A consumer appliance brand wants a robot vacuum cleaner that also mops, sold under its own name and made for it under contract. Its buyers live in flats and houses with hard floors, rugs, pets and low furniture. They want the floor kept clean while they are out, and they won't move chairs, use tools to clear hair, or put up with knocked furniture. The robot must clean in daylight and in the dark, cover a room methodically, cross door sills and keep off stairs. It vacuums and wets the floor in one pass. The owner empties it, fills it and clears hair from it by hand.

It returns by itself to the brand's existing dock. The dock sends an infrared beacon and has two contacts at 90 mm centres, which press on the robot's underside near the nose and supply 19 V, 1.2 A.

The maker is a contract manufacturer of small appliances, with moulding, metalworking and assembly lines, and the usual suppliers of motors, electronics, batteries, rubber, textiles, springs and turned parts.

| Need | Target or limit |
|---|---|
| Volume | 100,000 a year |
| Height | 90 mm at most |
| Width, without bristles | 380 mm at most |
| Mass, dry | 3.2 kg at most |
| Suction, highest setting | 2,300 Pa |
| Running time, everyday setting | 2 h at 18 W average |
| Recharge | 5 h at most |
| Speed | at least 0.25 m/s |
| Vacuumed width | at least 130 mm |
| Door sill | 15 mm |
| Push on furniture before contact is sensed | 5 N at most |
| Dust / water | at least 0.3 l / 0.25 l |
| Noise | 70 dB(A) at most |
| Surroundings | indoors, 5 to 35 °C, dust, hair, damp floors |
| Safety | IEC 60335-2-2 |

---

**What the sill and the sofa ask for**

Two limits pull against each other. The robot has to pass under furniture, so every millimetre of height counts, and it has to climb a 15 mm sill, which wants large wheels and long wheel travel. With water aboard it weighs about 3.1 kg, or 30 N. I take 10 N on each drive wheel and up to 10 N on the nose, and 30 N on any one wheel when it drops off a sill.

To find its way in the dark it needs a laser scanner. The usual place is a turret on the lid. The scanner's head is about 12 mm high and needs a 2 mm cap, so on a 78.5 mm body the total is over 92 mm and the height limit is lost. I put the scanner inside the nose instead, where it looks out through three dark polycarbonate windows in the bumper. The price is that it sees only forward and sideways, with blind posts between the windows.

**Staying on the ground at a sill**

Fixed wheels would be simplest. But with the caster on a 15 mm sill the robot rests on caster and tail, and the drive wheels, halfway between, hang about 8 mm in the air. So each wheel rides on a swing arm 50.6 mm long that drops 31°, or 26 mm. A tension spring gives about 6 N at the tyre. That is less than the 10 N the tyre carries, so in normal driving the arm stays against its upper stop.

The gear case is itself the arm, and the motor lies on the pivot axis, so the motor's lead moves only about 6 mm over those 31°. Three spur stages, 12:44, 12:48 and 12:42, give 51:1. The motor's rated 0.004 N m becomes 0.15 N m at the wheel after losses, and a 66 mm tyre turns that into 4.5 N, 9 N for both. Pushing a 10 N nose up a 25° ramp at a friction of 0.3 takes 10 × tan 42° = 9 N. At the sill's edge a tyre carrying 10 N needs 10 N × 28 mm = 0.28 N m, against 0.6 N m near stall. Torque is there, but a smooth tyre would need a friction of 27.7 / 18 = 1.5 on the edge, so the tyre's lugs have to catch on it. A 30 N landing puts 40 N on the inner axle bush, 2 MPa on its 5 × 4 mm, which sintered bronze carries easily.

The ramp could be part of the bumper, but then every sill would read as a collision. It is a separate strip screwed to the chassis, and the bumper starts above it, 19.3 mm up.

**A bumper that feels a chair leg**

The bumper slides 4 mm on the strip. Two leaf springs of 0.2 mm stainless strip push it out, and two lever switches trip after 2.9 mm. There each leaf gives about 0.9 N, and the switches add about 1 N, so the push is near 3 N. At rest the leaves press only lightly, and friction may leave the bumper a few tenths short of its stop. The fingers first touch the levers after 1.9 mm, so that causes no false alarm.

**Brush, air and dust**

The mouth is 152 × 28 mm. The roller carries two soft blades and 36 tufts that reach 0.5 and 0.8 mm below a hard floor. Its housing pivots at the throat, so the roller can rise 5 mm on a rug or sink 1 mm while the throat barely moves against its seal. A 385 motor through 6.4:1 gives 0.042 N m, which is 2.2 N at the tuft tips. It could turn the roller at 9,500 / 6.4 = 1,480 rpm, and is driven down to 1,200. The gears take up the left end, so the mouth sits 12 mm to the right.

One side brush, 92 mm in radius, reaches about 59 mm past the rim at the front right, and the wall sensor is on that side too. A second brush would need another motor and gearbox, so I accept that the robot cleans edges on its right only. A screw would hold the brush, but the owner would need a screwdriver to clear hair from its hub. So the hub snaps onto the drive gear's square peg, which is split into two acetal legs with barbs. Each leg bends 0.3 mm at about 11 N, and on the barbs' 30° ramps the hub comes off at a pull of some 19 N.

Air goes from the mouth to a rear bin, through a pleated filter, over the brush unit to a bought 2,300 Pa blower, and out at the left. The blower sits on rubber grommets to keep its hum out of the shell. Foam closes most joints, a rubber lip the one between the floating brush unit and the bin, and a silicone flap keeps dust in the bin when the fan stops.

**Where the water goes**

A tank inside the mop plate is tempting. But the plate has only 9 mm of depth inside, which over its area is under 0.18 l. So the water shares the clear rear container with the dust and fills the wings and the channel around the dust room. One drawer then serves for both jobs.

A small pump blows air into the tank, and water leaves through two duckbill valves that open at 2 kPa. A full tank's 47 mm head is only 0.5 kPa, but when it is parked, 5 °C of warming adds 1.7 kPa to its shut-in air, and it drips. It still needs a vent that opens when the pump stops. The pump stays dry, and the joint that parts when the bin comes out carries only air. Gutters in the mop plate share the water among eight drip holes. Two pegs locate the plate, and four pairs of magnets hold it up.

**Power**

Two hours at 18 W is 36 Wh. Three 18650 cells of 2.6 Ah hold 28 Wh and last 1.6 h; four hold 37.4 Wh. They lie flat, behind a door, in a pack with its own protection. All drives and the 5 V supply together can draw 8.8 A, within the pack's 10 A and the board's 10 A fuse. Two plated brass plates at 90 mm centres meet the dock, and two receivers behind the nose window, with a fin between them, tell left from right. The charger gives 0.8 A.

**Making 100,000 a year**

That volume pays for steel moulds, so nearly everything large is injection moulded with draft and even walls. The chassis houses the battery and carries most boards, so it is flame-retardant PC-ABS, as the battery's door, now ABS, must become; shell, bumper and ducts are ABS. Gears are acetal and PA6, most of them on steel pins. Motor pinions are hobbed brass, pressed on. Charging plates and leaf springs are stamped, wheel axles and caster stem cold headed, foam and felt die-cut. The ducts and the tank are closed by ultrasonic welding, so their covers carry energy directors. Motors, blower, scanner, pump, cells and switches are bought.

Wheel arms, brush unit, side gearbox and bin are built aside. The chassis then takes nearly everything from above: brush unit, arms and hoods, side gearbox, pump, main board, scanner, ducts and fan. Leads end in keyed plugs and have slack at the arms and the floating brush. The shell closes on eight screws, the lid snaps on, and the bumper slides on and is trapped by the strip. Battery, roller and guard go in from below, and the side brush snaps on.

**Against the brief**

- Height: met, 78.5 mm of 90. Width: met, 343 mm of 380, over the bumper's band.
- Mass: met on my estimate of 2.8 kg against 3.2; to be weighed.
- Suction: the blower is rated at 2,300 Pa, so after leaks the mouth gets less. It needs a stronger blower, to be tested at the mouth.
- Running time: not shown. 37.4 Wh / 18 W = 2.08 h leaves 4% for cold, cut-off and ageing, so the pack needs cells of more than 2.6 Ah. At full suction the fan alone takes 28 W, so there it falls well short of two hours.
- Recharge: 2.6 Ah / 0.8 A = 3.3 h plus the taper, and longer with the larger cells; to be tested.
- Speed: met, 0.3 m/s against 0.25. Vacuumed width: met for 130 mm, with 152 mm at the mouth and 135 mm under the roller's blades.
- Sill: the ramp takes 18 mm, and torque suffices; grip to be tested, and if the lugs slip they must be deeper.
- Push: met head-on by sum, about 3 N. The bumper slides only fore and aft, so further round the rim it takes 3 N / cos a, which passes 5 N beyond about 53° from the nose; there it is missed. Before release it must be made to give way sideways too, and to sense a push from either side. Still to be worked out are guides with play to both sides, springs that centre it, the places of the switches and the room behind its flanks, which may cost some width. Only 1.1 mm of travel is left after the switches trip, so the controller slows the robot near things it sees. Low things and those behind a window post it still meets at full speed, so the bumper needs more travel too.
- Dust: met, about 0.31 l below the filter's tray. Water: the tank holds about 0.28 l, but upright it fills only to the edge of its holes, about 0.22 l. It has to be stood on its front, and whether it then takes 0.25 l is to be tested. If not, the holes must move up into its cover.
- Dock: met for contact spacing, 90 mm, and supply: pack and 5 V stage take 13.4 + 6.5 W of 22.8 W. Homing to be tested.
- Rugs: missed with the mop on, since the wet pad stays down on them. The plate needs a lift.
- Volume: the processes suit it; cycle and assembly times have still to be worked out. Noise, surroundings, covering a room methodically, work in daylight and dark, and IEC 60335-2-2: to be tested.
- Hand service: met without tools for bin, mop, roller, caster and side brush; whether the side brush's snap holds when a rug tugs at the bristles has to be tested.
- Stairs: three sensors watch the front and both sides, to be tested. Nothing watches the tail, so the controller lets the robot reverse only along the way it came.

The model doesn't yet have the changes called for above: its bumper, for one, still slides only fore and aft.

One more weak spot is the caster. Its stem runs in silicone grease, which has to be renewed after cleaning. Dry, it may bind, and the wheel then skids in turns. Before release the chassis must get a bush for it that runs without grease.

design.py (build123d, millimetres) builds the pieces and their assembly, and ends with product, the parts list, where each made piece names the folder of its shop programs. Its other words: bodies: what moves as one, the first standing still; joins: how the copies of a body hold; joints: a tree, each at 0 in the pose drawn; stops: copies that meet at the end of a range; couples: gears, screws, belts and cables; followers: pushed along until they touch; rolls: how it runs on the floor; springs: their two ends; cables: drawn only; order: each copy with the way it comes from, and how far; show: about six seconds of the product at work; along: threaded on before the wire is fixed; bends: pressed aside as the other moves; limbs: a latch, tab or flap that bends as part of its piece; carries: the load of its use; yearly: how many are made in a year; spec: the ratings, loads, sizes and flows of such a product; drives: what moves each axis. Part 1 of 4:

FILE: design.py
"""Robot vacuum cleaner and mop. It drives toward -x, its left is -y; angles round the rim count from the nose, to the left."""

import math

from build123d import *


# Mouldings and screws
PANEL, WALL, THIN, DRAFT, LEAD_IN = 2.5, 2, 1.6, 0.6, 0.3
PILOT, CLEAR, BOSS_D = 2.3, 3.2, 6  # for ST2.9 tapping screws
SMALL_PILOT, SMALL_CLEAR, SMALL_BOSS_D = 1.75, 2.4, 4.6  # for ST2.2
SINK_D, SINK_H = 4.2, 1  # countersunk ST2.2 head
TOWER_D, TOWER_BORE = 10, 6.8  # deep screw wells
PIN_D, PIN_L, PIN_PRESS, PIN_RUN = 2, 14, 1.98, 2.12  # gear pins, each shut in between two blind holes
PIN_BOSS, PIN_BOSS_H = 4, 1.4  # a pin's seat, where it reaches into its gear
AXLE_L, AXLE_PRESS, AXLE_RUN = 18, 1.94, 2.2  # for the pins of caster, bin lid and mop roller
MAGNET_D, MAGNET_H = 8, 3

# Skin
BODY_R, HEIGHT, LEAN = 170, 78.5, 1
SKIRT_Z, RIM_Z, DECK_Z = 15, 76.5, 72
DECK_TOP = DECK_Z + PANEL
SHELL_X, BUMPER_X = 16, 5  # the gap at each side
LID_R, LID_Z, LID_FLAT_R, LID_POST = 161, 77.3, 140, 4.4
OVAL_FRONT, OVAL_REAR, OVAL_W = -127, 100, 156
KEY_X, KEY_RING_D, KEY_DISH_D, KEY_D, KEY_Z, KEY_PITCH = -82, 68, 36, 28, 77, 17
LID_HOOKS = [(-95, 105), (-5, 150), (100, 100)]  # and mirrored
HOOK_W, HOOK_T, HOOK_Z, HOOK_BEAM = 10, 1.5, 69.9, 30
VENT_A, VENT_W, VENT_Z0, VENT_Z1 = 112, 77, 20, 68.5
VENT_ROWS, VENT_PITCH, VENT_MID, VENT_SLOT_W, VENT_RIB = 9, 5.25, 44.5, 49, 14.5
BUMPER_Z, BUMPER_WALL, BUMPER_TRAVEL = 19.3, 2.8, 4
BAND_Z0, BAND_Z1, BAND_H, BAND_X = 20, 26.3, 1.5, -6
WINDOW_Z0, WINDOW_Z1, WINDOW_FRONT, WINDOW_REAR, WINDOW_MID, PANE = 34, 69, 16.5, 86, 51, 1.6
NOSE_W0, NOSE_W1, NOSE_Z0, NOSE_Z1 = 42, 50, 37, 67
STRIP_R, STRIP_Z, STRIP_EDGE, STRIP_TOP, RAMP = 147, 8.9, 167.3, 19.1, 25  # the strip is fast to the chassis; its ramp lifts the nose onto a step of 18, which passes under the bumper
STRIP_SCREW_R, STRIP_SCREW_Z, STRIP_SCREWS, STRIP_END_X = 160.2, 16.4, (14.5, 40, 68, 86.5), 3
STRIP_PEG, STRIP_PEG_D, STRIP_RESTS, BUMPER_STOP_Y = (-131, 79), 4, (6, 54), 61
PEG_FLOAT, STRIP_CLEAR = 0.6, 2.8  # the left peg locates; the right peg and the screws have room for shrinkage
FOOT_TOP, FLANGE_Z, FLANGE_R, FLANGE_X, NOSE_LUG_Y, APRON_Z = 21.3, 25.3, 161, -2, 30, 67  # what carries and stiffens the bumper, and holds it down

# Chassis
FLOOR_Z, FLOOR_R, LEDGE_Z, LEDGE_R, KERB_Z = 8.5, 146, 16.5, 157, 24
FLOOR_TOP, LEDGE_TOP = FLOOR_Z + PANEL, LEDGE_Z + WALL
BAY_X, BAY_TOP = 68, 70  # the wall ahead of the bin
WING_R, WALL_TOP = BODY_R - WALL - 0.6, 56
RIBS = [(-12.8, -11.2, -62, 99.5, 26), (-36.7, -35.3, -78, 99.5, 19.5), *[(-58, -12, y - 0.7, y + 0.7, 26) for y in (-38, -15.6, 14, 31, 47)],
        *[(x, -98, y - 0.7, y + 0.7, 21) for x, y in ((-118, -79), (-136, -38), (-136, 38))], (-58, -36, -73.7, -72.3, 26), (-36, -12, 67.2, 68.6, 26)]  # x0, x1, y0, y1, top
GUSSETS = [(-104, -98, -12.5, 12.5, 27), (-145.5, -141, -12, 12, 18.4), (-40, -22, 138, 144, 18.4), (-40, -22, -144, -138, 18.4), (-130.5, -125.5, 20, 24, 27), (-130.5, -125.5, -24, -20, 27),
           (-92, -88.8, -125.5, -122.8, 23.9)]  # where walls run into each other
TOWERS, TOWER_Z = [(-36, -63), (-47.5, 62), (18, 151), (18, -151), (76.4, 123), (76.4, -123)], 58
NOSE_POST, NOSE_POST_Z = (-119, 67), 22
BATTERY_X0, BATTERY_X1, BATTERY_Y0, BATTERY_Y1, BATTERY_TOP = -97, -59, -86, 52, 29.8
BATTERY_SOCKET, BLADE_PITCH = ((BATTERY_X0 + BATTERY_X1) / 2, BATTERY_Y0 + 4), 4
DOOR_X0, DOOR_X1, DOOR_Y0, DOOR_Y1 = -106.5, -56, -98, 67
DOOR_SCREWS = [(-101.5, -92), (-102.5, -24), (-102.5, 24), (-102.5, 62)]
DOOR_TONGUES, TONGUE_W, TONGUE_L = (-56, -1, 39), 12, 3  # they carry the door's rear edge
LABEL, LABEL_DEPTH = (-52, -6, -50, 50), 0.3  # a recess in the floor
PLATE_X, PLATE_Y, PLATE_L, PLATE_W, PLATE_T = -115.5, 45, 28, 14, 0.4
CASTER_X, CASTER_WELL_R, CASTER_TRAIL, CASTER_D, CASTER_W = -121, 21, 6.5, 18, 13
CASTER_ROOF, CASTER_BOSS_TOP, STEM_D, COLLAR_T = 25.2, 33.5, 4, 1.2
GRIP_WIRE, GRIP_CONE, GRIP_RAMP = 0.4, 0.5, 30  # the stem's grip ring, and depth and slope of the cones that close it
CLIFF_R, CLIFF_ANGLES, CLIFF_L, CLIFF_W, CLIFF_Z, CLIFF_EAR = 154, (0, 77, -77), 24, 8, 28, 17
SENSOR_DEPTH, SENSOR_DIVIDER, SENSOR_EYE, SENSOR_PANE, SENSOR_REBATE = 11, 2.6, 4.2, 1, 0.3
WALL_SENSOR_A, WALL_SENSOR_R, WALL_SENSOR_Z = -58.5, 149.5, 42
BEACON_X, BEACON_Z, BEACON_L, BEACON_W, BEACON_EYE, BEACON_SCREW = -153.3, 41, 10.6, 58, 6, (1.8, 25)  # the dock's receivers, behind the nose window
FIN_L, FIN_H, FIN_PEGS = 12.5, 10, [(-3, 0), (3, 0)]
SWITCH_X, SWITCH_Y, SWITCH_Z, SWITCH_PITCH = -142, 46, 27, 6.5
SWITCH_T, SWITCH_PRESSED, SWITCH_PEG, SWITCH_PILOT = 5.8, 5.7, 1.9, 1.6  # the lever's tip is free at 7.8 above the holes, and trips at 6.8
LEAF_X, LEAF_Y, LEAF_Z, LEAF_T, LEAF_L, LEAF_BEND, LEAF_ROOT_R = -137, 55, 26, 0.2, 22, 5, 1.2
LEAF_HOLES, LEAF_PRELOAD = [(6.5, 3), (6.5, 8.5)], 0.7  # screw and pin, from the leaf's corner; how far the bumper bends it at rest
SOUNDER, SOUNDER_Z = (-82, -110), 25
PUMP_X, PUMP_Y, PUMP_Z, PUMP_D, PUMP_L, PUMP_NOZZLE, STRAP_Y, STRAP_SPAN = 60, 110, 29, 17, 36, 14, 139, 26
BOARD_Z, BOARD_T = 36, 1.6
BOARD_SCREWS = [(-102.5, -52), (-102.5, 44), (-53, -73), (-53, 14)]
LASER_X, LASER_Z, LASER_EAR = -128, 36, 24
KEY_BOARD_Z, KEY_BOARD_SCREW = 67, 14

# Wheel modules
PIVOT_X, WHEEL_D, TYRE_W, TRACK = -40, 66, 16, 222
AXLE_Z, ARM_Y, ARM_DROP = WHEEL_D / 2, TRACK / 2 + TYRE_W / 2 + 1, 31
WHEEL_STAGES = [(0.5, 12, 44, 0.35), (0.5, 12, 48, 0.35), (0.8, 12, 42, 0.35)]  # module, teeth, teeth, shift
ARM_SHAFTS = [sum(m * (a + b) / 2 for m, a, b, _ in WHEEL_STAGES[:k]) for k in range(4)]
ARM_L = ARM_SHAFTS[-1]
AXLE_X = PIVOT_X + ARM_L
ARM_FLOOR, ARM_DEPTH, ARM_T, ARM_R0, ARM_R1 = 1.8, 14.8, 16.6, 14.6, 20
ARM_SCREWS = [(-11.3, 0), (36.5, 15.6), (36.5, -15.6)]
SLEEVE_D, SLEEVE_L, TRUNNION_D, HUB_D, HUB_SEAT = 28.4, 22, 7, 54, 9.3
HORN_L, HORN_A, HORN_R0, HORN_R1, HORN_PIN = 28, -15, 9, 4.5, 4
WELL_X0, WELL_X1, WELL_STEP, SLOT_X0 = -56, 45.5, 32, -35
WELL_Y0, WELL_Y1, WELL_Y2 = 101, 121, 137.4
HOOD_SCREWS = [(-63.5, 110), (-63.5, 132), (39.5, 130), (2, 145)]
SPRING_Y, SPRING_BAR_X, SPRING_D, SPRING_WIRE = 130, 24, 6.8, 0.7  # 6 N at the tyre, which carries 10

# Brush unit
ROLLER_X, ROLLER_Z, CORE_D, ROLLER_A = 26.5, 18.5, 20, 45
TUFT_R, BLADE_R = ROLLER_Z + 0.8, ROLLER_Z + 0.5  # both reach below a hard floor, and bend on it
TUFT_D, TUFT_TIP_D, TUFT_DEPTH, TUFT_PITCH, TUFTS, TUFT_SWEEP = 2.5, 5, 3, 7.6, 18, 17
BLADE_ROOT, BLADE_SWEEP = 7, 4.5
TROUGH_R, TROUGH_Y0, TROUGH_Y1, TROUGH_WALL = 20.3, -66, 96.5, 1.8
THROAT_X0, THROAT_X1, THROAT_Y0, THROAT_Y1, THROAT_Z0 = 36, 66.5, -24, 48, 24
THROAT_Z1 = ROLLER_Z + TROUGH_R + TROUGH_WALL
FLOAT_X, FLOAT_Z, FLOAT_D, FLOAT_SINK, FLOAT_ANGLE, CRADLES = 63, 24, 4.4, 1.5, 8, (-86.5, 101)  # the pivot lies at the throat, which so moves least against its seal
LIP_L, LIP_FLARE, LIP_T, LIP_TIP = 7.3, 3.5, 1.2, 1  # that seal; the bin bends its lip back by 1.4, and by 0.8 at least over the whole float
GUARD_X0, GUARD_X1, GUARD_Y0, GUARD_Y1, GUARD_Z = 1, 65, -82, 97, 3
MOUTH_X0, MOUTH_X1, MOUTH_Y0, MOUTH_Y1, GUARD_BARS = 12.5, 40.5, -64, 88, (-27, 49)
GUARD_RECESSES, RECESS_X, RECESS_W = (-33, 50), 56, 30  # for the fingers that pinch the guard's latches
GUARD_LATCHES, LATCH_W, LATCH_T, LATCH_GAP, LATCH_TOP, BARB = (-33, 57), 14, 1.3, 3.2, 21, 0.8
CLAMP_T = 3.5
ROLLER_STAGES = [(0.5, 13, 45, 0.35), (0.8, 14, 22, 0.2), (0.8, 22, 26, -0.2)]
ROLLER_TRAIN_A = 150  # from the roller to its motor
ROLLER_SHAFTS = [sum(m * (a + b) / 2 for m, a, b, _ in ROLLER_STAGES[k:]) for k in range(4)]
ROLLER_CASE_R, ROLLER_CASE_DEPTH = 13.6, 12.4
HOUSING_SCREWS = [(ROLLER_X, THROAT_Z1 + 1.5), (54, 15.5)]
SQUARE, JOURNAL = 5.5, 8  # the drive pegs of both brushes
BEARING_D, BEARING_W, BEARING_Z = 12, 3.5, 0.8  # MR128-2RS, at the roller's driven end

# Side brush
SIDE, SIDE_R, SIDE_A, SIDE_HUB_D = (-96, 98), 92, 195, 20  # the tips pass ahead of the right tyre
SIDE_STAGES = [(0.5, 12, 62, 0.35), (0.5, 12, 70, 0.35)]
SIDE_WAYS = (-70, 65)  # brush to middle gear, middle gear to motor
SIDE_DEPTH, SIDE_PIN_Z = 11.5, -0.6
SIDE_GEAR_FACE, SIDE_GEAR_HUB, SIDE_GEAR_WEB = 4, 5, 2.4  # when a rug lifts the brush, the drive gear's hub meets the cover and its teeth stay under the motor's pinion
SIDE_COVER_SCREWS, SIDE_FEET = [(-15.6, -17.4), (9.6, 18.8)], [(-14, -26), (21, 18)]

# Air path
FAN, FAN_Z0, FAN_Z1, FAN_OUT_X, FAN_OUT_Y0, FAN_OUT_Y1 = (-16, 26), 47, 60, 38, -36, -10
FAN_EARS, FAN_EAR_R, FAN_POST_Z, FAN_BOSS, IMPELLER_D, FAN_RPM = (85, 150, 262), 42, 37, 30.5, 54, 21000
DUCT_TOP, INLET_Z = 70.2, 61.45
DUCT_FOOT = 27
DUCT_SCREWS = [((30, -156), DUCT_FOOT), ((35, -91), FAN_Z0)]

# Dust and water container, mop
BIN_X, BIN_Y, BIN_Z0, BIN_Z1, BIN_TOP, BIN_R = 72, 134, 16.5, 66.3, 68.5, 169
DUST_Y, DUST_R, FILTER_Z, FILTER_SEAL, FILTER_FEET = 84, 150, 55, 3, (92, 118)
OUTLET_Y0, OUTLET_Y1, OUTLET_Z0, OUTLET_Z1 = 23, 75, 57.5, 64.3
HINGE_X, HINGE_Y, KNUCKLE, LID_OPEN, PLUG_Y, PLUG_Z, AIR_PORT = 79, 79, 14, 130, 58, 59, (95, 58)
SPIGOT_D, SPIGOT_BORE, SPIGOT_L, PORT_GRIP, PORT_NOTCH = 10, 7.8, 4.5, 0.6, 13  # the tank's spigot round its air valve, and the seal that it slides into
PLUG_TAB, PLUG_ANCHOR_Y, STUD_D = 9, 79, 2.5
LID_WELL_X, LID_WELL_D, LID_WELL_Z = 129, 30, 61  # two wells, with a fin between them to lift the lid by
FLAP_T, FLAP_LAP, FLAP_Z, FLAP_STUD_Z, FLAP_STUDS, FLAP_OPEN = 0.8, 2, 42, 49, (-16, 12, 40), 60
POCKET_X, POCKET_Y, LATCH_Z, LATCH_TRAVEL, STEP_TOP, LATCH_RAMP = 156.5, 20, 40, 3, 54, 28
CATCH_X, PINCH_Z, PINCH_LIP = POCKET_X + 8.35, 31, 5  # a finger under the latch hooks behind the lip
BIN_KEY_X, BIN_KEY_Y, BIN_KEY_TOP = 80, 70, 30
MOP_X, MOP_R, MOP_Z, MOP_TOP, MOP_Y, MOP_RAMP = 71, 168, 3, 14, 149, 8
MOP_PEG, MOP_MAGNETS, MOP_WINDOWS, MOP_WINDOW_W = (118, 99), [(88, 58), (145, 31)], [(135, 0), (107, 60), (107, -60)], 12
GUTTER_R, GUTTER_W, DRIPS, VALVE_A, VALVE_D = 136, 7, (10, 17, 36, 45), 49, 5  # angles from the tail
PAD_T, MOP_ROLLER_X, MOP_ROLLER_Z, MOP_ROLLER_D = 4, 162.5, 5.5, 9  # the plate squeezes the pad to 3


# ---------------------------------------------------------------- sketches and drafted features

def tan(degrees):
    return math.tan(math.radians(degrees))


def at_angle(r, degrees, centre=(0, 0)):
    return centre[0] + r * math.cos(math.radians(degrees)), centre[1] + r * math.sin(math.radians(degrees))


def on_rim(r, a):
    return at_angle(r, a + 180)


def facing(a):
    """The upright plane through the body's axis that looks outward at rim angle a."""
    return Plane((0, 0, 0), x_dir=(*at_angle(1, a - 90), 0), z_dir=(*on_rim(1, a), 0))


def both(*points):
    return [(x, side * y) for x, y in points for side in (1, -1)]


def skin_r(z, inset=0):
    return BODY_R - inset - (z - SKIRT_Z) * tan(LEAN)


def outline(*corners):
    """A face through corners (x, y) or (x, y, radius)."""
    points, turns = [Vector(*c[:2]) for c in corners], []
    for k, (corner, p) in enumerate(zip(corners, points)):
        if len(corner) < 3 or not corner[2]:
            turns.append((p, None, p))
            continue
        back, ahead = (points[k - 1] - p).normalized(), (points[(k + 1) % len(points)] - p).normalized()
        half = math.acos(back.dot(ahead)) / 2
        run, middle = corner[2] / math.tan(half), (back + ahead).normalized() * (corner[2] / math.sin(half) - corner[2])
        turns.append((p + back * run, p + middle, p + ahead * run))
    edges = []
    for (start, middle, end), following in zip(turns, turns[1:] + turns[:1]):
        edges += [Edge.make_three_point_arc(start, middle, end)] if middle is not None else []
        edges.append(Edge.make_line(end, following[0]))
    return upward(Face(Wire(edges)))


def upward(face):
    return face if face.normal_at().Z > 0 else -face


def rect(x0, x1, y0, y1, r=0):
    return outline((x0, y0, r), (x1, y0, r), (x1, y1, r), (x0, y1, r))


def oblong(at, length, width, r=0):
    return rect(at[0] - length / 2, at[0] + length / 2, at[1] - width / 2, at[1] + width / 2, r)


def disc(d, at=(0, 0)):
    return Face(Wire.make_circle(d / 2, Plane((*at, 0))))


def hull(*circles):
    """The face that a taut band makes round circles (x, y, r), given anticlockwise."""
    ways = [math.degrees(math.atan2(b[1] - a[1], b[0] - a[0]) - math.acos((a[2] - b[2]) / math.dist(a[:2], b[:2]))) for a, b in zip(circles, circles[1:] + circles[:1])]
    edges = []
    for k, c in enumerate(circles):
        after, sweep = circles[(k + 1) % len(circles)], (ways[k] - ways[k - 1]) % 360
        edges.append(Edge.make_three_point_arc(*(at_angle(c[2], ways[k - 1] + sweep * f, c) for f in (0, 0.5, 1))))
        edges.append(Edge.make_line(at_angle(c[2], ways[k], c), at_angle(after[2], ways[k], after)))
    return Face(Wire(edges))


def inset(shape, by):
    return upward(Face(shape.face().outer_wire().offset_2d(-by, Kind.INTERSECTION)))


def flipped(shape, side):
    """The shape on the right (side 1), or its mirror image on the left."""
    return shape if side > 0 else shape.mirror(Plane.XZ)


def prism(shape, z0, z1, draft=DRAFT, on=Plane.XY):
    """The sketch extruded from z0 to z1, narrowing by the draft as it goes."""
    solid = Solid.extrude(upward(shape.face()).moved(Location((0, 0, z0))), (0, 0, z1 - z0))
    if draft:
        sides = [f for f in solid.faces() if abs(f.normal_at().Z) < 0.5]
        solid = solid.draft(sides, Plane((0, 0, z0), z_dir=(0, 0, z1 - z0)), draft)
    return solid.moved(on.location)


def along(shape, x0, x1, draft=DRAFT):
    """A section (y, z) extruded along x."""
    return prism(shape, x0, x1, draft, Plane.YZ)


def across(shape, y0, y1, draft=0):
    """A section (x, z) extruded along y."""
    return prism(shape, -y0, -y1, draft, Plane.XZ)


def spun(*corners, start=0, end=360):
    """A section (r, z) revolved about z, between two rim angles."""
    return Solid.revolve(outline(*corners).moved(Plane.XZ.location).rotate(Axis.Z, 180 + start), end - start, Axis.Z)


def rod(d, at, z0, z1, draft=0, on=Plane.XY):
    return prism(disc(d, at), z0, z1, draft, on)


def skin(depth, z0=0, z1=90):
    """All that lies more than depth under the side wall's outer face."""
    return spun((0, z0), (skin_r(z0, depth), z0), (skin_r(z1, depth), z1), (0, z1), start=180, end=540)


def cut(*solids):
    add(list(solids), mode=Mode.SUBTRACT)


def pilot(d, at, z0, z1, draft=0):
    """The cored hole for a tapping screw, from its mouth at z0."""
    return rod(d, at, z0, z1, draft)


def peg(d, at, z0, z1):
    """A locating peg from its root at z0; its tip has a lead-in."""
    tip = z1 - math.copysign(LEAD_IN, z1 - z0)
    return spun((0, z0), (d / 2, z0), (d / 2, tip), (d / 2 - LEAD_IN, z1), (0, z1)).moved(Location((*at, 0)))


def seat(d, at, z0, z1, draft=0):
    """The bore for a pin or bush, with a lead-in at its mouth z0."""
    throat = z0 + math.copysign(LEAD_IN, z1 - z0)
    return spun((0, z0), (d / 2 + LEAD_IN, z0), (d / 2, throat), (d / 2 - abs(z1 - throat) * tan(draft), z1), (0, z1)).moved(Location((*at, 0)))


def tongue(plan, wall, z):
    """The rim under a cover that finds its place inside the wall before the two are welded."""
    return prism(inset(plan, wall + 0.15) - inset(plan, wall + 1.35), z, z - 1.2, 0)


def weld_ridge(seam, z):
    """The energy director under a cover, 0.4 high with a point of 60 degrees. It is drawn as moulded, into the rim that the weld melts it into."""
    return prism(inset(seam, -0.3) - inset(seam, 0.3), z, z - 0.4, 30)


def countersink(at, z, way, sunk=1, clear=SMALL_CLEAR):
    """Room for a countersunk ST2.2 screw whose head lies at z, and which enters in the direction way."""
    cone = 0.2 + (SINK_D - clear) / 2
    return spun(*[(r, z + way * depth) for r, depth in ((0, -sunk), (SINK_D / 2, -sunk), (SINK_D / 2, 0.2), (clear / 2, cone), (clear / 2, 4), (0, 4))]).moved(Location((*at, 0)))


def tip_r(module, count, shift):
    return module * (count / 2 + min(shift + 1, 1.25))


def teeth(module, count, shift):
    """A spur gear of 20 degrees with a tooth on +x, thinned for a backlash of 0.2 module; each flank is an arc through its involute."""
    pitch, alpha = module * count / 2, math.radians(20)
    base, root, tip = pitch * math.cos(alpha), pitch + module * (shift - 1.25), tip_r(module, count, shift)
    involute = lambda a: math.tan(a) - a
    half = lambda r: math.degrees((math.pi / 2 + 2 * shift * math.tan(alpha) - 0.1) / count + involute(alpha) - involute(math.acos(min(base / r, 1))))
    foot = max(base, root)
    radii, edges = [foot + (tip - foot) * f for f in (0, 0.45, 1)], []
    for k in range(count):
        a = 360 * k / count
        for way in (-1, 1):
            edges.append(Edge.make_three_point_arc(*(at_angle(r, a + way * half(r)) for r in radii)))
            edges += [Edge.make_line(at_angle(root, a + way * half(foot)), at_angle(foot, a + way * half(foot)))] if foot > root else []
        edges.append(Edge.make_three_point_arc(*(at_angle(tip, a + way * half(tip)) for way in (-1, 0, 1))))
        edges.append(Edge.make_three_point_arc(at_angle(root, a + half(foot)), at_angle(root, a + 180 / count), at_angle(root, a + 360 / count - half(foot))))
    return Face(Wire.combine(edges)[0])


def pinion_of(stage):
    return teeth(stage[0], stage[1], stage[3])


def wheel_of(stage):
    return teeth(stage[0], stage[2], -stage[3])


def meshed(stages, ways, last=0):
    """How each shaft of a train is turned so that its teeth mesh; ways: the direction from each shaft to the next; last: the turn of the output."""
    turns = [last]
    for (_, driver, driven, _), way in zip(stages[::-1], ways[::-1]):
        turns.insert(0, way + (180 - (turns[0] - way - 180) * driven) / driver)
    return turns


def ratio(stages):
    return math.prod(driven / driver for _, driver, driven, _ in stages)


# ---------------------------------------------------------------- top shell, lid and keys

def nose_relief():
    """Where the bumper takes the place of the shell's side wall."""
    return prism(rect(-220, SHELL_X, -220, 220), DECK_Z, 0, -DRAFT)


def bin_opening():
    return prism(rect(90, 220, -BIN_Y - 0.4, BIN_Y + 0.4), BIN_TOP + 0.5, 0, -DRAFT)


def vent_outline(gap=0):
    return rect(-VENT_W / 2 + gap, VENT_W / 2 - gap, VENT_Z0 + gap, VENT_Z1 - gap, 2.5 - gap)


def vent_opening():
    return prism(vent_outline(), 161, 200, -DRAFT, facing(VENT_A)) - skin(WALL + 0.3)


def hook_slots():
    """Two slots at each hook leave a beam in the deck, which springs aside for the barb.."""
    return [flipped(rect(x - HOOK_BEAM / 2, x + HOOK_BEAM / 2, y + a, y + b), side) for x, y in LID_HOOKS for a, b in ((-HOOK_T - 0.5, 0.1), (1.6, 3.1)) for side in (1, -1)]


def float_stop():
    """The point on top of the roller's gear case when the brush unit has floated up."""
    x, z = at_angle(ROLLER_SHAFTS[0], ROLLER_TRAIN_A, (ROLLER_X - FLOAT_X, ROLLER_Z - FLOAT_Z))
    x, z = at_angle(math.hypot(x, z), math.degrees(math.atan2(z, x)) - FLOAT_ANGLE, (FLOAT_X, FLOAT_Z))
    return x, z + ROLLER_CASE_R + 0.92


def make_top_shell():
    recess, under = LID_R + 0.5, RIM_Z - WALL
    with BuildPart() as shell:
        add(spun((0, DECK_Z), (recess + WALL, DECK_Z), (recess + WALL + 0.05, under), (skin_r(under, WALL + 0.6), under), (skin_r(under - 0.6, WALL), under - 0.6), (skin_r(SKIRT_Z, WALL), SKIRT_Z), (BODY_R, SKIRT_Z),
                 (skin_r(RIM_Z), RIM_Z, 3), (recess, RIM_Z), (recess - 0.05, DECK_TOP), (0, DECK_TOP)))
        cut(nose_relief(), bin_opening(), prism(rect(-220, SHELL_X, -220, 220) - disc(2 * LID_R), DECK_Z, 90, 0), prism(rect(-220, SHELL_X, -220, 220), DECK_TOP, 90, -DRAFT))
        add(spun((LID_R - WALL, DECK_Z), (LID_R - WALL + 0.1, APRON_Z), (LID_R - 0.1, APRON_Z), (LID_R, DECK_Z), start=-93, end=93))  # skirt behind the bumper
        for side in (1, -1):  # the wall steps in behind each end of the bumper
            step = prism(outline((-3, 160.5), (10.4, 160.5), (17.5, 166.2), (17.5, 168), (SHELL_X, 168.1), (10, 163.8), (-3, 163.8)), DECK_Z, STRIP_TOP + 0.3)
            add(flipped(step - prism(rect(-9, BUMPER_X + BUMPER_TRAVEL + 0.5, 150, 170), FLANGE_Z + 1, 0, -DRAFT), side))  # the bumper's flange slides under it
            add(flipped(prism(outline((-3, 160), (17.5, 160), (17.5, 168), (SHELL_X, 168.1), (10, 163.8), (-3, 163.8)), DECK_Z, DECK_TOP, 0), side))
        cut(vent_opening())
        # bosses, ribs and the float's stop under the deck
        add([rod(BOSS_D + 0.3, at, DECK_Z, TOWER_Z, DRAFT) for at in TOWERS])
        add([rod(TOWER_D + 1, at, DECK_Z, NOSE_POST_Z, DRAFT) for at in both(NOSE_POST)])
        add([rod(SMALL_BOSS_D, at, DECK_Z, KEY_BOARD_Z + BOARD_T, DRAFT) for at in both((KEY_X, KEY_BOARD_SCREW))])
        guide = outline((BIN_X + 1, DECK_Z), (BIN_X + 1.1, BIN_TOP + 0.2), (BIN_X + 20, BIN_TOP + 0.2), (132, BIN_TOP + 0.5), (138, DECK_Z))  # keeps the bin from tipping off its latch, and its lid shut
        add([across(guide, y - THIN / 2, y + THIN / 2) for y in (3 - HINGE_Y, HINGE_Y - 3)])
        ribs = [rect(-170, -54, y - 0.7, y + 0.7) for y in (-88, -32, 32, 88)] + [rect(-55.4, -54, -88, 88), rect(-110.7, -109.3, 32, 88), rect(-110.7, -109.3, -88, -32)]
        add([prism(rib, DECK_Z, DECK_Z - 3, 0) & rod(2 * LID_R - WALL, (0, 0), 0, 90) for rib in ribs])
        add(prism(oblong((float_stop()[0], TROUGH_Y0 - 1.5), 14, THIN), DECK_Z, float_stop()[1]))
        add(prism(rect(CATCH_X, BODY_R - 2, -9, 9), RIM_Z - WALL, BIN_TOP + 0.5))  # the bin's latch catches here
        add(rod(LID_POST, (0, 0), DECK_TOP, RIM_Z, 0))  # centres the lid, and takes the sprue
        cut(*[pilot(PILOT, at, TOWER_Z, DECK_Z) for at in TOWERS], *[pilot(SMALL_PILOT, at, KEY_BOARD_Z + BOARD_T, DECK_TOP) for at in both((KEY_X, KEY_BOARD_SCREW))])
        cut(*[rod(TOWER_BORE + 1, at, DECK_TOP, NOSE_POST_Z + WALL, DRAFT) for at in both(NOSE_POST)], *[rod(CLEAR, at, NOSE_POST_Z, DECK_Z) for at in both(NOSE_POST)])
        cut(*[prism(slot, DECK_Z, DECK_TOP, -DRAFT) for slot in hook_slots()], *[rod(8, (KEY_X + way * KEY_PITCH / 2, 0), DECK_Z, DECK_TOP) for way in (1, -1)])
    return shell.part


def make_lid():
    oval = hull((OVAL_FRONT + OVAL_W / 2, 0, OVAL_W / 2), (OVAL_REAR - OVAL_W / 2, 0, OVAL_W / 2))
    with BuildPart() as lid:
        add(spun((0, LID_Z), (LID_FLAT_R, LID_Z, 600), (LID_R, RIM_Z, 1), (LID_R + 0.05, DECK_TOP), (0, DECK_TOP)))
        add(prism(oval, LID_Z, HEIGHT, 65))
        cut(prism(inset(oval, 0.6), DECK_TOP, HEIGHT - PANEL, 65), rod(KEY_RING_D + 0.6, (KEY_X, 0), HEIGHT, DECK_Z, -DRAFT))
        add(rod(LID_POST + 3.5, (0, 0), HEIGHT - PANEL, DECK_TOP, 0))  # stands on the deck, round its post
        cut(seat(LID_POST + 0.2, (0, 0), DECK_TOP, RIM_Z + 0.5))
        for x, y in LID_HOOKS:  # snap hooks, ramped so that the lid can be prised off
            hook = outline((y - HOOK_T - 0.1, DECK_TOP), (y - HOOK_T, HOOK_Z), (y - 0.1, HOOK_Z), (y + 0.8, DECK_Z - 0.7), (y + 0.8, DECK_Z - 0.42), (y, DECK_Z + 0.04), (y, DECK_TOP))
            add([flipped(along(hook, x - HOOK_W / 2, x + HOOK_W / 2, 0), side) for side in (1, -1)])
    return lid.part


def make_key_ring():
    r, lip = KEY_RING_D / 2, KEY_D / 2 + 0.2
    with BuildPart() as ring:
        add(spun((lip, KEY_Z), (KEY_DISH_D / 2, HEIGHT, 3), (r, HEIGHT, 0.5), (r + 0.05, HEIGHT - PANEL - 0.05), (r + 1.5, HEIGHT - PANEL - 0.05), (r + 1.55, DECK_TOP),
                 (r - THIN, DECK_TOP), (r - THIN - 0.05, HEIGHT - THIN), (KEY_DISH_D / 2 + 0.5, HEIGHT - THIN), (lip + 2, DECK_TOP + 1.05), (lip - 0.05, DECK_TOP + 1.05)))
    return ring.part


def make_key_cap():
    """Two touch keys: a spring from the key board presses in a pocket under each."""
    with BuildPart() as cap:
        add(spun((0, KEY_Z), (KEY_D / 2 - 0.05, KEY_Z, 0.4), (KEY_D / 2, DECK_TOP + 1), (KEY_D / 2 + 1.5, DECK_TOP + 1), (KEY_D / 2 + 1.55, DECK_TOP), (0, DECK_TOP)))
        cut(*[rod(7.4, (way * KEY_PITCH / 2, 0), DECK_TOP, KEY_Z - 1.2) for way in (1, -1)])
    return cap.part


def vent_slots():
    rows = [VENT_MID + VENT_PITCH * (k - (VENT_ROWS - 1) / 2) for k in range(1, VENT_ROWS - 1)]
    spans = [(-VENT_SLOT_W / 2, -VENT_RIB - 0.9), (-VENT_RIB + 0.9, VENT_RIB - 0.9), (VENT_RIB + 0.9, VENT_SLOT_W / 2)]
    return [prism(rect(u0, u1, z - 1.1, z + 1.1), 160, 175, -DRAFT, facing(0)) for z in rows for u0, u1 in spans]


def make_vent_grille():
    """Built facing the nose; it is turned to its place on the left."""
    with BuildPart() as grille:
        add((skin(0) - skin(WALL + 1.2)) & prism(vent_outline(0.15), 160, 175, DRAFT, facing(0)))
        add((skin(WALL) - skin(WALL + 1.2)) & prism(vent_outline(-1.3), 160, 175, DRAFT, facing(0)))  # welding flange
        ribs = [prism(oblong((u, VENT_MID), 1.8, 60), 160, 175, DRAFT, facing(0)) for u in (-VENT_RIB, VENT_RIB)]
        for k in range(VENT_ROWS):  # scooped grooves that run out at both ends
            z = VENT_MID + VENT_PITCH * (k - (VENT_ROWS - 1) / 2)
            floor = skin_r(z) - 1.9
            groove = outline((floor + 90, -1.15), (floor + 93, -2.1), (floor + 93, 2.1), (floor + 90, 1.15)).moved(Plane.XZ.location).rotate(Axis.Z, 171)
            cut(Solid.revolve(groove, 18, Axis.Z).moved(Location((90, 0, z))).cut(*ribs))
        cut(*vent_slots())
        add((skin(WALL - 0.3) - skin(WALL + 0.5)) & prism(vent_outline(-0.9) - vent_outline(-0.6), 160, 175, 0, facing(0)))  # its energy director, as moulded
    return grille.part


# ---------------------------------------------------------------- bumper

def side_window(margin):
    """The right window's opening, widening outward; margin shrinks it."""
    z0, z1, u, r = WINDOW_Z0 + margin, WINDOW_Z1 - margin, -at_angle(BODY_R, WINDOW_FRONT)[1] - margin, 4.5 - margin
    front = prism(outline((-300, z0), (u + 3, z0, r), (u - 3, z1, r), (-300, z1)), -60, 250, 0, facing(0))
    return front & prism(rect(-300, -at_angle(BODY_R, WINDOW_REAR)[0] - margin, z0, z1, r).mirror(Plane.YZ), 0, 250, 0, facing(-90))


def nose_window(margin):
    w0, w1, z0, z1, r = NOSE_W0 / 2 - margin, NOSE_W1 / 2 - margin, NOSE_Z0 + margin, NOSE_Z1 - margin, 4.5 - margin
    return prism(outline((-w0, z0, r), (w0, z0, r), (w1, z1, r), (-w1, z1, r)), 164, 200, -DRAFT, facing(0))


def windows(margin, depth):
    return [flipped(side_window(margin), side) - skin(depth) for side in (1, -1)] + [nose_window(margin) - skin(depth)]


def strip_screws():
    return both(*[on_rim(STRIP_SCREW_R, -a) for a in STRIP_SCREWS])


def leaf_tip():
    return at_angle(LEAF_L, 90 + LEAF_BEND, (LEAF_X, LEAF_Y + 12))


def make_bumper():
    room = skin(BUMPER_WALL - 0.5)
    with BuildPart() as bumper:
        add(spun((skin_r(BUMPER_Z, BUMPER_WALL), BUMPER_Z), (skin_r(BUMPER_Z, 0.12), BUMPER_Z), (skin_r(BAND_Z0 + 0.8), BAND_Z0 + 0.8), (skin_r(RIM_Z), RIM_Z - 0.2, 2), (skin_r(RIM_Z, BUMPER_WALL), RIM_Z + 0.2), start=-95, end=95))
        add(spun((skin_r(BAND_Z0, 1), BAND_Z0 - 0.5), (BODY_R + BAND_H, BAND_Z0 + 0.4, 0.6), (BODY_R + BAND_H - 0.1, BAND_Z1 - 0.6, 0.6), (skin_r(BAND_Z1, 1), BAND_Z1 + 0.6), start=-95, end=95)
            & prism(rect(-200, BAND_X, -200, 200), 0, 90, 0))
        cut(across(outline((BUMPER_X, 0), (40, 0), (40, 90), (-10, 90), (-10, RIM_Z + 0.4), (BUMPER_X, RIM_Z + 0.4, 4)), -200, 200))
        cut(*windows(0, PANE), *windows(2.5, BUMPER_WALL + 0.3))
        ends = [(side * skin_r(z, BUMPER_WALL + 0.1), z) for side, z in ((1, 0), (1, 90), (-1, 90), (-1, 0))]
        cut(along(outline(*ends), -10, 10, -1))  # draft inside its ends
        # four feet slide on the strip, the front ones along its pegs; the flange stiffens the arc
        (x, y), r = STRIP_PEG, STRIP_PEG_D / 2
        feet = [rect(-170, x + r + 2.4, y - r - 2.5, y + r + 2.5, 2), rect(-3, BUMPER_X - 1, STRIP_SCREW_R + 2.8, 175, 1)]
        add([flipped(prism(foot, FOOT_TOP, STRIP_TOP, 0) & skin(1), side) for foot in feet for side in (1, -1)])
        cut(*[flipped(prism(rect(x - r - BUMPER_TRAVEL - 0.6, x + r - 0.05, y - r - play, y + r + play, r - 0.1), STRIP_TOP, FOOT_TOP, 0), side) for side, play in ((1, 0.2 + PEG_FLOAT), (-1, 0.2))])
        flange = spun((FLANGE_R, FLANGE_Z - 0.55), (BODY_R, FLANGE_Z - 1.05), (BODY_R, FLANGE_Z + 1.05), (FLANGE_R, FLANGE_Z + 0.55), start=-92, end=92).moved(Pos(FLANGE_X, 0))
        add((flange & skin(BUMPER_WALL - 0.9)) - along(rect(-FLANGE_R - 0.02, FLANGE_R + 0.02, 0, 90), FLANGE_X - 4, 20, -1))
        # lugs under the shell's skirt, switch fingers and spring pads
        inside = [along(oblong((NOSE_LUG_Y, APRON_Z - 2.4), 2.2, 4), 8 - LID_R, -172, -DRAFT)]
        inside.append(along(oblong((SWITCH_Y - 4.5, SWITCH_Z + 2.9), 2.4, 4), SWITCH_X - SWITCH_PRESSED - BUMPER_TRAVEL, -172, -DRAFT))
        inside.append(along(oblong((leaf_tip()[1] - 1.5, LEAF_Z + 5), 3, 4), leaf_tip()[0] + LEAF_PRELOAD, -172, -DRAFT))
        add([flipped(feature & room, side) for feature in inside for side in (1, -1)])
    return bumper.part


def make_side_window(side):
    """Built facing the nose; it is turned to its place."""
    with BuildPart() as pane:
        add(flipped((side_window(0.15) & (skin(0) - skin(PANE))).rotate(Axis.Z, WINDOW_MID), side))
    return pane.part


def make_right_window():
    return make_side_window(1)


def make_left_window():
    return make_side_window(-1)


def make_nose_window():
    with BuildPart() as pane:
        add(nose_window(0.15) & (skin(0) - skin(PANE)))
    return pane.part


def cliff_place(a):
    """A cliff sensor's frame: z = 0 at its board, its ear along +x, which points away from the nose."""
    return Location((*on_rim(CLIFF_R, a), CLIFF_Z), (0, 0, a - 90 if a >= 0 else a + 90))


def wing_plan(t=0):
    """The chassis behind the strip's slanting ends."""
    return outline((STRIP_END_X + t, -FLOOR_R), (SHELL_X + t, -BODY_R), (200, -BODY_R), (200, BODY_R), (SHELL_X + t, BODY_R), (STRIP_END_X + t, FLOOR_R))


def strip_notches():
    """For the side brush, for the cliff sensors' view, and at both ends."""
    views = [oblong((0, 0), CLIFF_L + 2, CLIFF_W + 12, 2).moved(cliff_place(a)).moved(Location((*on_rim(-5.5, a), -CLIFF_Z))) for a in CLIFF_ANGLES]
    return [prism(notch, STRIP_TOP, 5, -3) for notch in (disc(40, SIDE), *views, wing_plan(-0.6))]


def ramp(r, above=0):
    return r, STRIP_Z + (r - STRIP_R) * tan(RAMP) + above


def make_bumper_strip():
    rib, t = STRIP_R + 3.4, 2.1
    with BuildPart() as strip:
        add(spun(ramp(STRIP_R), ramp(STRIP_EDGE), (STRIP_EDGE, STRIP_TOP), (STRIP_EDGE - 3, STRIP_TOP), ramp(rib + 1.8, t), (rib + 1.7, LEDGE_Z), (rib, LEDGE_Z), ramp(rib - 0.1, t), ramp(STRIP_R, t), start=-96, end=96))
        above_ramp = spun(ramp(STRIP_R, 1), ramp(STRIP_EDGE, 1), (STRIP_R, STRIP_TOP + 1), start=-96, end=96)
        add([rod(SINK_D + 1.6, at, LEDGE_TOP, STRIP_Z, -DRAFT) & above_ramp for at in strip_screws()] + [rod(STRIP_PEG_D + 0.04, at, STRIP_Z + 4, FOOT_TOP + 0.5, DRAFT) for at in both(STRIP_PEG)])  # screw bosses and the bumper's guide pegs
        bridge = prism(rect(-CLIFF_R - 6.6, -CLIFF_R - 4.2, -CLIFF_L / 2 - 7, CLIFF_L / 2 + 7), LEDGE_TOP, STRIP_Z, -DRAFT) & above_ramp
        add([bridge.rotate(Axis.Z, a) for a in CLIFF_ANGLES])  # ribs carry the ramp past the cliff sensors
        cut(*strip_notches(), *[countersink(at, STRIP_SCREW_Z, 1, 5, STRIP_CLEAR) for at in strip_screws()])
    return strip.part


def make_leaf_spring(side):
    """Foot on z = 0."""
    t, r, top = LEAF_T, 4 * LEAF_T, 8
    foot, knee, edge = 11, 12, 2.5
    tip, back = at_angle(LEAF_L, 90 + LEAF_BEND, (0, knee)), at_angle(t, LEAF_BEND)
    with BuildPart() as leaf:
        add(across(outline((10, 0), (10, t), (t, t, r), (t, top), (0, top), (0, 0, r + t)), 0, foot))
        add(prism(outline((0, 10), (t, 10), (t, knee + t * tan(LEAF_BEND / 2), r + t), (tip[0] + back[0], tip[1] + back[1]), tip, (0, knee, r)), edge - LEAF_ROOT_R, top, 0))
        cut(along(rect(foot, 99, -9, edge, LEAF_ROOT_R), -9, 9, 0), *[rod(SMALL_CLEAR, at, -1, 1) for at in LEAF_HOLES])
        if side < 0:
            mirror(about=Plane.XZ, mode=Mode.REPLACE)
    return leaf.part


def make_right_leaf_spring():
    return make_leaf_spring(1)


def make_left_leaf_spring():
    return make_leaf_spring(-1)


# ---------------------------------------------------------------- chassis

def bin_plan():
    """The container's outline ahead of its round back."""
    return outline((BIN_X, -104, 6), (92, -BIN_Y, 6), (200, -BIN_Y), (200, BIN_Y), (92, BIN_Y, 6), (BIN_X, 104, 6))


def bay_plan():
    return outline((BAY_X + WALL, -104, 6), (91, -BIN_Y - 0.3, 6), (200, -BIN_Y - 0.3), (200, BIN_Y + 0.3), (91, BIN_Y + 0.3, 6), (BAY_X + WALL, 104, 6))


def well_plan():
    return outline((WELL_X0, WELL_Y0, 2), (WELL_X1, WELL_Y0, 1), (WELL_X1, WELL_Y1, 1), (WELL_STEP, WELL_Y1, 3), (WELL_STEP, WELL_Y2, 2), (WELL_X0, WELL_Y2, 2))


def trunnion_seats():
    """The bores in which a wheel arm swings, half in the chassis and half in the hood."""
    return [across(disc(SLEEVE_D + 0.2, (PIVOT_X, AXLE_Z)), WELL_Y0 - 3, WELL_Y0 + 1), across(disc(TRUNNION_D + 0.3, (PIVOT_X, AXLE_Z)), WELL_Y2 - 1, WELL_Y2 + 3)]


def door_plan(gap=0):
    return rect(DOOR_X0 - gap, DOOR_X1 + gap, DOOR_Y0 - gap, DOOR_Y1 + gap, 6 + gap) - disc(2 * (CASTER_WELL_R + WALL + 0.3 - gap), (CASTER_X, 0))


def from_side(offset):
    return SIDE[0] + offset[0], SIDE[1] + offset[1]


def fan_posts():
    return [at_angle(FAN_EAR_R, a, FAN) for a in FAN_EARS]


def cliff_screws():
    return [tuple((cliff_place(a) * Pos(CLIFF_EAR, 0)).position)[:2] for a in CLIFF_ANGLES]


def beacon_screws():
    return both((BEACON_X + BEACON_SCREW[0], BEACON_SCREW[1]))


def tongue_windows():
    """The battery door's tongues pass through these, and lie on the floor behind them.."""
    return [[prism(rect(x0, x1, y - TONGUE_W / 2 - 0.5, y + TONGUE_W / 2 + 0.5), z, FLOOR_TOP + 2.4, 0) for y in DOOR_TONGUES]
            for x0, x1, z in ((BATTERY_X1 - 0.5, DOOR_X1 + 0.3, FLOOR_Z + WALL), (DOOR_X1 + 0.3, DOOR_X1 + TONGUE_L, FLOOR_TOP))]


def strip_ears(grow=0):
    """The strip is screwed to these from below."""
    return [hull((*on_rim(LEDGE_R - 1.7, side * a), SMALL_BOSS_D / 2 + grow), (*on_rim(STRIP_SCREW_R, side * a), SMALL_BOSS_D / 2 + grow)) for a in STRIP_SCREWS + STRIP_RESTS for side in (1, -1)]


def chassis_bosses():
    """Place and top of each boss for an ST2.9 screw from above.."""
    return [*((at, AXLE_Z) for at in both(*HOOD_SCREWS)), *((at, BOARD_Z) for at in BOARD_SCREWS), *((at, FAN_POST_Z) for at in fan_posts()), *((at, NOSE_POST_Z) for at in both(NOSE_POST)),
            *((at, LASER_Z) for at in both((LASER_X, LASER_EAR))), *((at, BEACON_Z) for at in beacon_screws()), *((at, CLIFF_Z - THIN) for at in cliff_screws()), *((from_side(at), LEDGE_TOP + 2) for at in SIDE_FEET),
            *DUCT_SCREWS, *(((PUMP_X + way * STRAP_SPAN / 2, STRAP_Y), PUMP_Z) for way in (1, -1)), *(((FLOAT_X - 8, y), FLOAT_Z + FLOAT_D / 2 + 0.2) for y in CRADLES)]


def underside():
    """The outer shape below the rim's ledge, and the room inside it."""
    def tub(t, floor):
        corner = [(FLOOR_R - t - 1, floor), (FLOOR_R - t - 0.2, floor + 0.8)] if t else [(FLOOR_R - 0.2, floor, 3.5)]
        front = spun((0, floor), *corner, (FLOOR_R - t, LEDGE_Z + t), (0, LEDGE_Z + t))
        flank = spun((0, floor), (FLOOR_R - 4, floor), (BODY_R - 3 - t, LEDGE_Z + t * 0.7), (BODY_R - 3 - t, LEDGE_Z + t + 0.01), (0, LEDGE_Z + t + 0.01))
        dish = rod(30 + 2 * t, SIDE, LEDGE_Z + t + 0.2, FLOOR_Z - 1, -58)
        shape = front + (flank & prism(wing_plan(1.15 * t), LEDGE_Z + t, 0))
        return (shape & prism(rect(-200, BAY_X + WALL - 1.25 * t, -200, 200), LEDGE_Z + t, 0)) - dish
    return tub(0, FLOOR_Z), tub(WALL, FLOOR_TOP)


def brush_opening():
    return rect(GUARD_X0 - 2, BAY_X - 0.7, GUARD_Y0 - 1, GUARD_Y1 + 1, 3)


def stem_bore():
    """The caster's bearing. A cone at each end closes the grip ring, on its way in and on its way out.."""
    low, high, flare = CASTER_ROOF + GRIP_CONE, CASTER_BOSS_TOP - GRIP_CONE, GRIP_CONE * tan(GRIP_RAMP)
    wide = STEM_D / 2 + 0.15
    narrow = wide - (high - low) * tan(0.55)
    return spun((0, CASTER_ROOF), (wide + flare, CASTER_ROOF), (wide, low), (narrow, high), (narrow + flare, CASTER_BOSS_TOP), (0, CASTER_BOSS_TOP)).moved(Pos(CASTER_X, 0))

def make_chassis():
    outer, room = underside()
    bay, battery = bay_plan(), rect(BATTERY_X0, BATTERY_X1, BATTERY_Y0, BATTERY_Y1, 3)
    wings = disc(2 * WING_R) & wing_plan() & rect(0, 99, -200, 200)
    above = prism(rect(-200, 200, -200, 200), FLOOR_TOP - 0.5, 90, 0) & (outer + prism(disc(2 * BODY_R), LEDGE_Z, 90, 0))  # nothing that stands on the floor shows under it
    stands = lambda *solids: add([s for solid in solids for s in (solid & above).solids()])
    with BuildPart() as chassis:
        add([outer, prism(disc(2 * LEDGE_R) & rect(-200, 11, -200, 200), LEDGE_Z, LEDGE_TOP, 0), prism(wings - bay, LEDGE_Z, LEDGE_TOP, 0)])
        cut(room)
        add([prism(ear, LEDGE_TOP, KERB_Z) for ear in strip_ears()])
        for start, end in ((9.5, 27.5), (33.5, 70), (-27.5, -9.5), (-40, -33.5), (-70, -57)):  # a kerb stiffens the ledge; it is open for the bumper's feet
            add(spun((LEDGE_R - THIN, LEDGE_TOP), (LEDGE_R, LEDGE_TOP), (LEDGE_R - 0.1, KERB_Z), (LEDGE_R - THIN + 0.1, KERB_Z), start=start, end=end))
        for a, width in ((23, 12), (-23, 12), (50, 56)):  # it rises to a wall between the bumper's fingers
            wall = spun((LEDGE_R - WALL - 0.6, LEDGE_TOP), (LEDGE_R, LEDGE_TOP), (LEDGE_R - 0.4, WALL_TOP), (LEDGE_R - WALL - 0.2, WALL_TOP), start=-20, end=20)
            add((wall & prism(rect(-200, 0, -width / 2, width / 2), LEDGE_TOP, WALL_TOP)).rotate(Axis.Z, a))
        for y in (-BUMPER_STOP_Y, BUMPER_STOP_Y):  # ribs that take a blow on the bumper
            rib = prism(rect(-170, -139.5, y - 1, y + 1), KERB_Z, LEDGE_Z + 1, -DRAFT) & skin(BUMPER_WALL).moved(Pos(BUMPER_TRAVEL, 0))
            add(rib - prism(disc(2 * BODY_R) - disc(2 * LEDGE_R - 1), BUMPER_Z + 0.5, 0, 0))
        # bin bay: its wall, notched for throat and inlet duct, and the ledge that carries the bin
        wall = (prism(inset(bay, -WALL - 0.5), LEDGE_Z, BAY_TOP, 0.5) - prism(bay, LEDGE_Z, BAY_TOP, -0.5)) & prism(rect(0, 94, -200, 200), LEDGE_Z, BAY_TOP)
        add(wall.cut(prism(rect(60, 80, 0, OUTLET_Y1 + 3.4), OUTLET_Z0 - 4.5, 90, -DRAFT), along(hull((*AIR_PORT, PORT_NOTCH / 2), (AIR_PORT[0], 75, PORT_NOTCH / 2 + 0.2)), 60, 80, 0)))
        cut(prism(rect(60, 80, THROAT_Y0 - 5, THROAT_Y1 + 5), THROAT_Z0 - 7, 90, -DRAFT))
        add(prism((inset(bay, -WALL - 0.5) - inset(bay, 5)) & wings, LEDGE_Z, LEDGE_Z - WALL, 0))
        add([prism(rect(BAY_X + 1, BIN_KEY_X, y - 1, y + 1), BIN_KEY_TOP, LEDGE_Z, -0.5) for y in (-BIN_KEY_Y, BIN_KEY_Y)])  # keys: the bin stops here before it crushes its seals, and 8 short if upside down
        # wheel wells, battery bay, caster well and screw towers
        stands(*[flipped(prism(inset(well_plan(), -WALL), AXLE_Z, FLOOR_Z, -DRAFT), side) for side in (1, -1)])
        add([prism(door_plan(1.6), FLOOR_TOP, FLOOR_Z + 2 * WALL, 0), prism(inset(battery, -WALL), FLOOR_TOP, BATTERY_TOP + WALL)])
        add([rod(2 * (CASTER_WELL_R + WALL), (CASTER_X, 0), FLOOR_TOP, CASTER_ROOF + WALL, DRAFT), rod(8, (CASTER_X, 0), CASTER_ROOF, CASTER_BOSS_TOP, DRAFT)])
        stands(*[rod(TOWER_D, at, TOWER_Z, FLOOR_Z, -DRAFT) for at in TOWERS])
        # bosses, posts and cradles
        stands(*[rod(BOSS_D - 0.4, at, top, FLOOR_Z, -DRAFT) for at, top in chassis_bosses()])
        add([rod(SMALL_BOSS_D + 1.4, at, FLOOR_TOP, FLOOR_Z + 8, DRAFT) for at in DOOR_SCREWS])
        leaf_screw, leaf_pin = [both((LEAF_X + x, LEAF_Y + y)) for x, y in LEAF_HOLES]
        switch_screw, switch_pin = [both((SWITCH_X, SWITCH_Y + way * SWITCH_PITCH / 2)) for way in (-1, 1)]
        stands(*[prism(hull((*screw, SMALL_BOSS_D / 2), (*pin, 1.8)), LEAF_Z, FLOOR_Z, -DRAFT) for screw, pin in zip(leaf_screw, leaf_pin)])
        stands(*[prism(hull((*screw, SMALL_BOSS_D / 2), (*pin, 1.5)), SWITCH_Z, FLOOR_Z, -DRAFT) for screw, pin in zip(switch_screw, switch_pin)])
        add([peg(SMALL_CLEAR - 0.2, at, LEAF_Z, LEAF_Z + 1.5) for at in leaf_pin] + [peg(SWITCH_PEG, at, SWITCH_Z, SWITCH_Z + 3) for at in switch_pin])
        stands(*[prism(rect(FLOAT_X - 6, BAY_X + 0.5, y - 1.5, y + 1.5), FLOAT_Z + FLOAT_D / 2 + 0.2, FLOOR_Z, -DRAFT) for y in CRADLES])
        stands(*[prism(oblong((PUMP_X, y), span, THIN), PUMP_Z - 2, FLOOR_Z, -DRAFT) for y, span in ((PUMP_Y + 4, PUMP_D + 3), (STRAP_Y, STRAP_SPAN - 4))])  # the second cradle runs into the strap's bosses
        stands(*[prism(oblong((PUMP_X, y), 8, THIN), PUMP_Z - 4, FLOOR_Z, -DRAFT) for y in (PUMP_Y - 1, PUMP_Y + PUMP_L + 1)])
        stands(*[prism(rect(*plan), top, FLOOR_Z, -0.5) for *plan, top in RIBS + GUSSETS])
        stands(*[prism(rect(*sorted((x, min(max(x, BATTERY_X0 - 1), BATTERY_X1 + 1))), y - 2.6, y + 2.6), BATTERY_TOP + 1.5, FLOOR_Z, -0.5) for x, y in BOARD_SCREWS])
        add(spun((WING_R - WALL - 0.3, LEDGE_TOP), (WING_R - 0.1, LEDGE_TOP), (WING_R - 0.5, WALL_TOP), (WING_R - WALL + 0.1, WALL_TOP), start=-130, end=-90) & prism(rect(26, 86, 0, 200), LEDGE_TOP, WALL_TOP))
        stands(rod(31.6, SOUNDER, SOUNDER_Z, FLOOR_Z, -DRAFT) - rod(28.3, SOUNDER, SOUNDER_Z - 2, 40, -DRAFT) - rod(26, SOUNDER, 0, 40, -DRAFT))
        stands(prism(rect(-6, 6, 0, WALL), WALL_SENSOR_Z + 4, FLOOR_Z, -DRAFT).moved(Rot(0, 0, WALL_SENSOR_A - 90) * Pos(0, -WALL_SENSOR_R)))
        # openings
        for side in (1, -1):
            cut(flipped(prism(well_plan(), FLOOR_TOP, AXLE_Z + 1, -DRAFT) & (room + prism(disc(2 * BODY_R), LEDGE_TOP, 90, 0)), side), *[flipped(bore, side) for bore in trunnion_seats()])
            cut(flipped(prism(well_plan() & rect(SLOT_X0, 90, 0, 200), FLOOR_TOP, 0, 0), side))
        cut(prism(brush_opening(), FLOOR_TOP, 0, 0), prism(door_plan(0.3), FLOOR_Z, FLOOR_Z + WALL, 0), prism(battery, FLOOR_Z, BATTERY_TOP),
            rod(2 * CASTER_WELL_R, (CASTER_X, 0), FLOOR_Z, CASTER_ROOF, DRAFT), stem_bore(), rod(JOURNAL + 5, SIDE, 0, 50))
        cut(*[rod(TOWER_BORE, at, TOWER_Z - WALL, 0, -DRAFT) for at in TOWERS], *[rod(CLEAR, at, 0, 90) for at in TOWERS])
        cut(*[pilot(PILOT, at, top, max(top - 8.6, FLOOR_TOP + 0.4 if math.hypot(*at) < FLOOR_R - 4 else LEDGE_Z + 1.2), 0.5) for at, top in chassis_bosses()])
        cut(*[pilot(SMALL_PILOT, at, FLOOR_Z + 1, FLOOR_Z + 8, DRAFT) for at in DOOR_SCREWS], *[pilot(SMALL_PILOT, at, LEAF_Z, LEAF_Z - 7, DRAFT) for at in leaf_screw])
        cut(*[pilot(SWITCH_PILOT, at, SWITCH_Z, SWITCH_Z - 5.5) for at in switch_screw])
        cut(*[prism(oblong((0, 0), CLIFF_L + 0.3, CLIFF_W + 0.3, 1.6), LEDGE_Z - CLIFF_Z, LEDGE_TOP - CLIFF_Z, 0).moved(cliff_place(a)) for a in CLIFF_ANGLES])
        (x, y), r = STRIP_PEG, STRIP_PEG_D / 2 + 0.1
        cut(rod(2 * r, (x, -y), LEDGE_Z, LEDGE_TOP), prism(hull((x, y - PEG_FLOAT, r), (x, y + PEG_FLOAT, r)), LEDGE_Z, LEDGE_TOP, 0), *[pilot(SMALL_PILOT, at, LEDGE_TOP, KERB_Z) for at in strip_screws()])
        cut(*tongue_windows()[0], *tongue_windows()[1], prism(rect(*LABEL, 3), FLOOR_Z, FLOOR_Z + LABEL_DEPTH, 0))
        cut(*[prism(oblong((PLATE_X, y + way * (PLATE_L / 2 - 0.2)), 5.6, 1.4), FLOOR_Z, FLOOR_TOP, 0) for y in (PLATE_Y, -PLATE_Y) for way in (1, -1)])
        cut(prism(oblong(BATTERY_SOCKET, 14.2, 6.2), BATTERY_TOP, 40, 0))
        cut(across(disc(PUMP_D, (PUMP_X, PUMP_Z)), PUMP_Y, PUMP_Y + PUMP_L))
        cut(*[across(hull((FLOAT_X, FLOAT_Z, FLOAT_D / 2 + 0.1), (FLOAT_X, FLOAT_Z + 6, FLOAT_D / 2 + 0.2)), y - 2.5, y + 2.5) for y in CRADLES])
    return chassis.part


def make_battery_door():
    rim = rect(BATTERY_X0 + 0.3, BATTERY_X1 - 0.3, BATTERY_Y0 + 0.3, BATTERY_Y1 - 0.3, 2.7)
    with BuildPart() as door:
        add(prism(door_plan(), FLOOR_Z, FLOOR_Z + WALL, 0))
        add(prism(rim - inset(rim, 1.1), FLOOR_Z + WALL, FLOOR_Z + WALL + 0.6, 0))  # locates the door and carries the battery
        x, low, top = DOOR_X1, FLOOR_TOP + 0.05, FLOOR_TOP + 1.8
        hook = outline((x - 1.9, FLOOR_Z + WALL), (x, FLOOR_Z + WALL), (x, low), (x + TONGUE_L - 0.5, low), (x + TONGUE_L, low + 0.5), (x + TONGUE_L, top), (x - 1.7, top, 1))
        add([across(hook, y - TONGUE_W / 2, y + TONGUE_W / 2) for y in DOOR_TONGUES])
        cut(*[countersink(at, FLOOR_Z, 1) for at in DOOR_SCREWS])
    return door.part
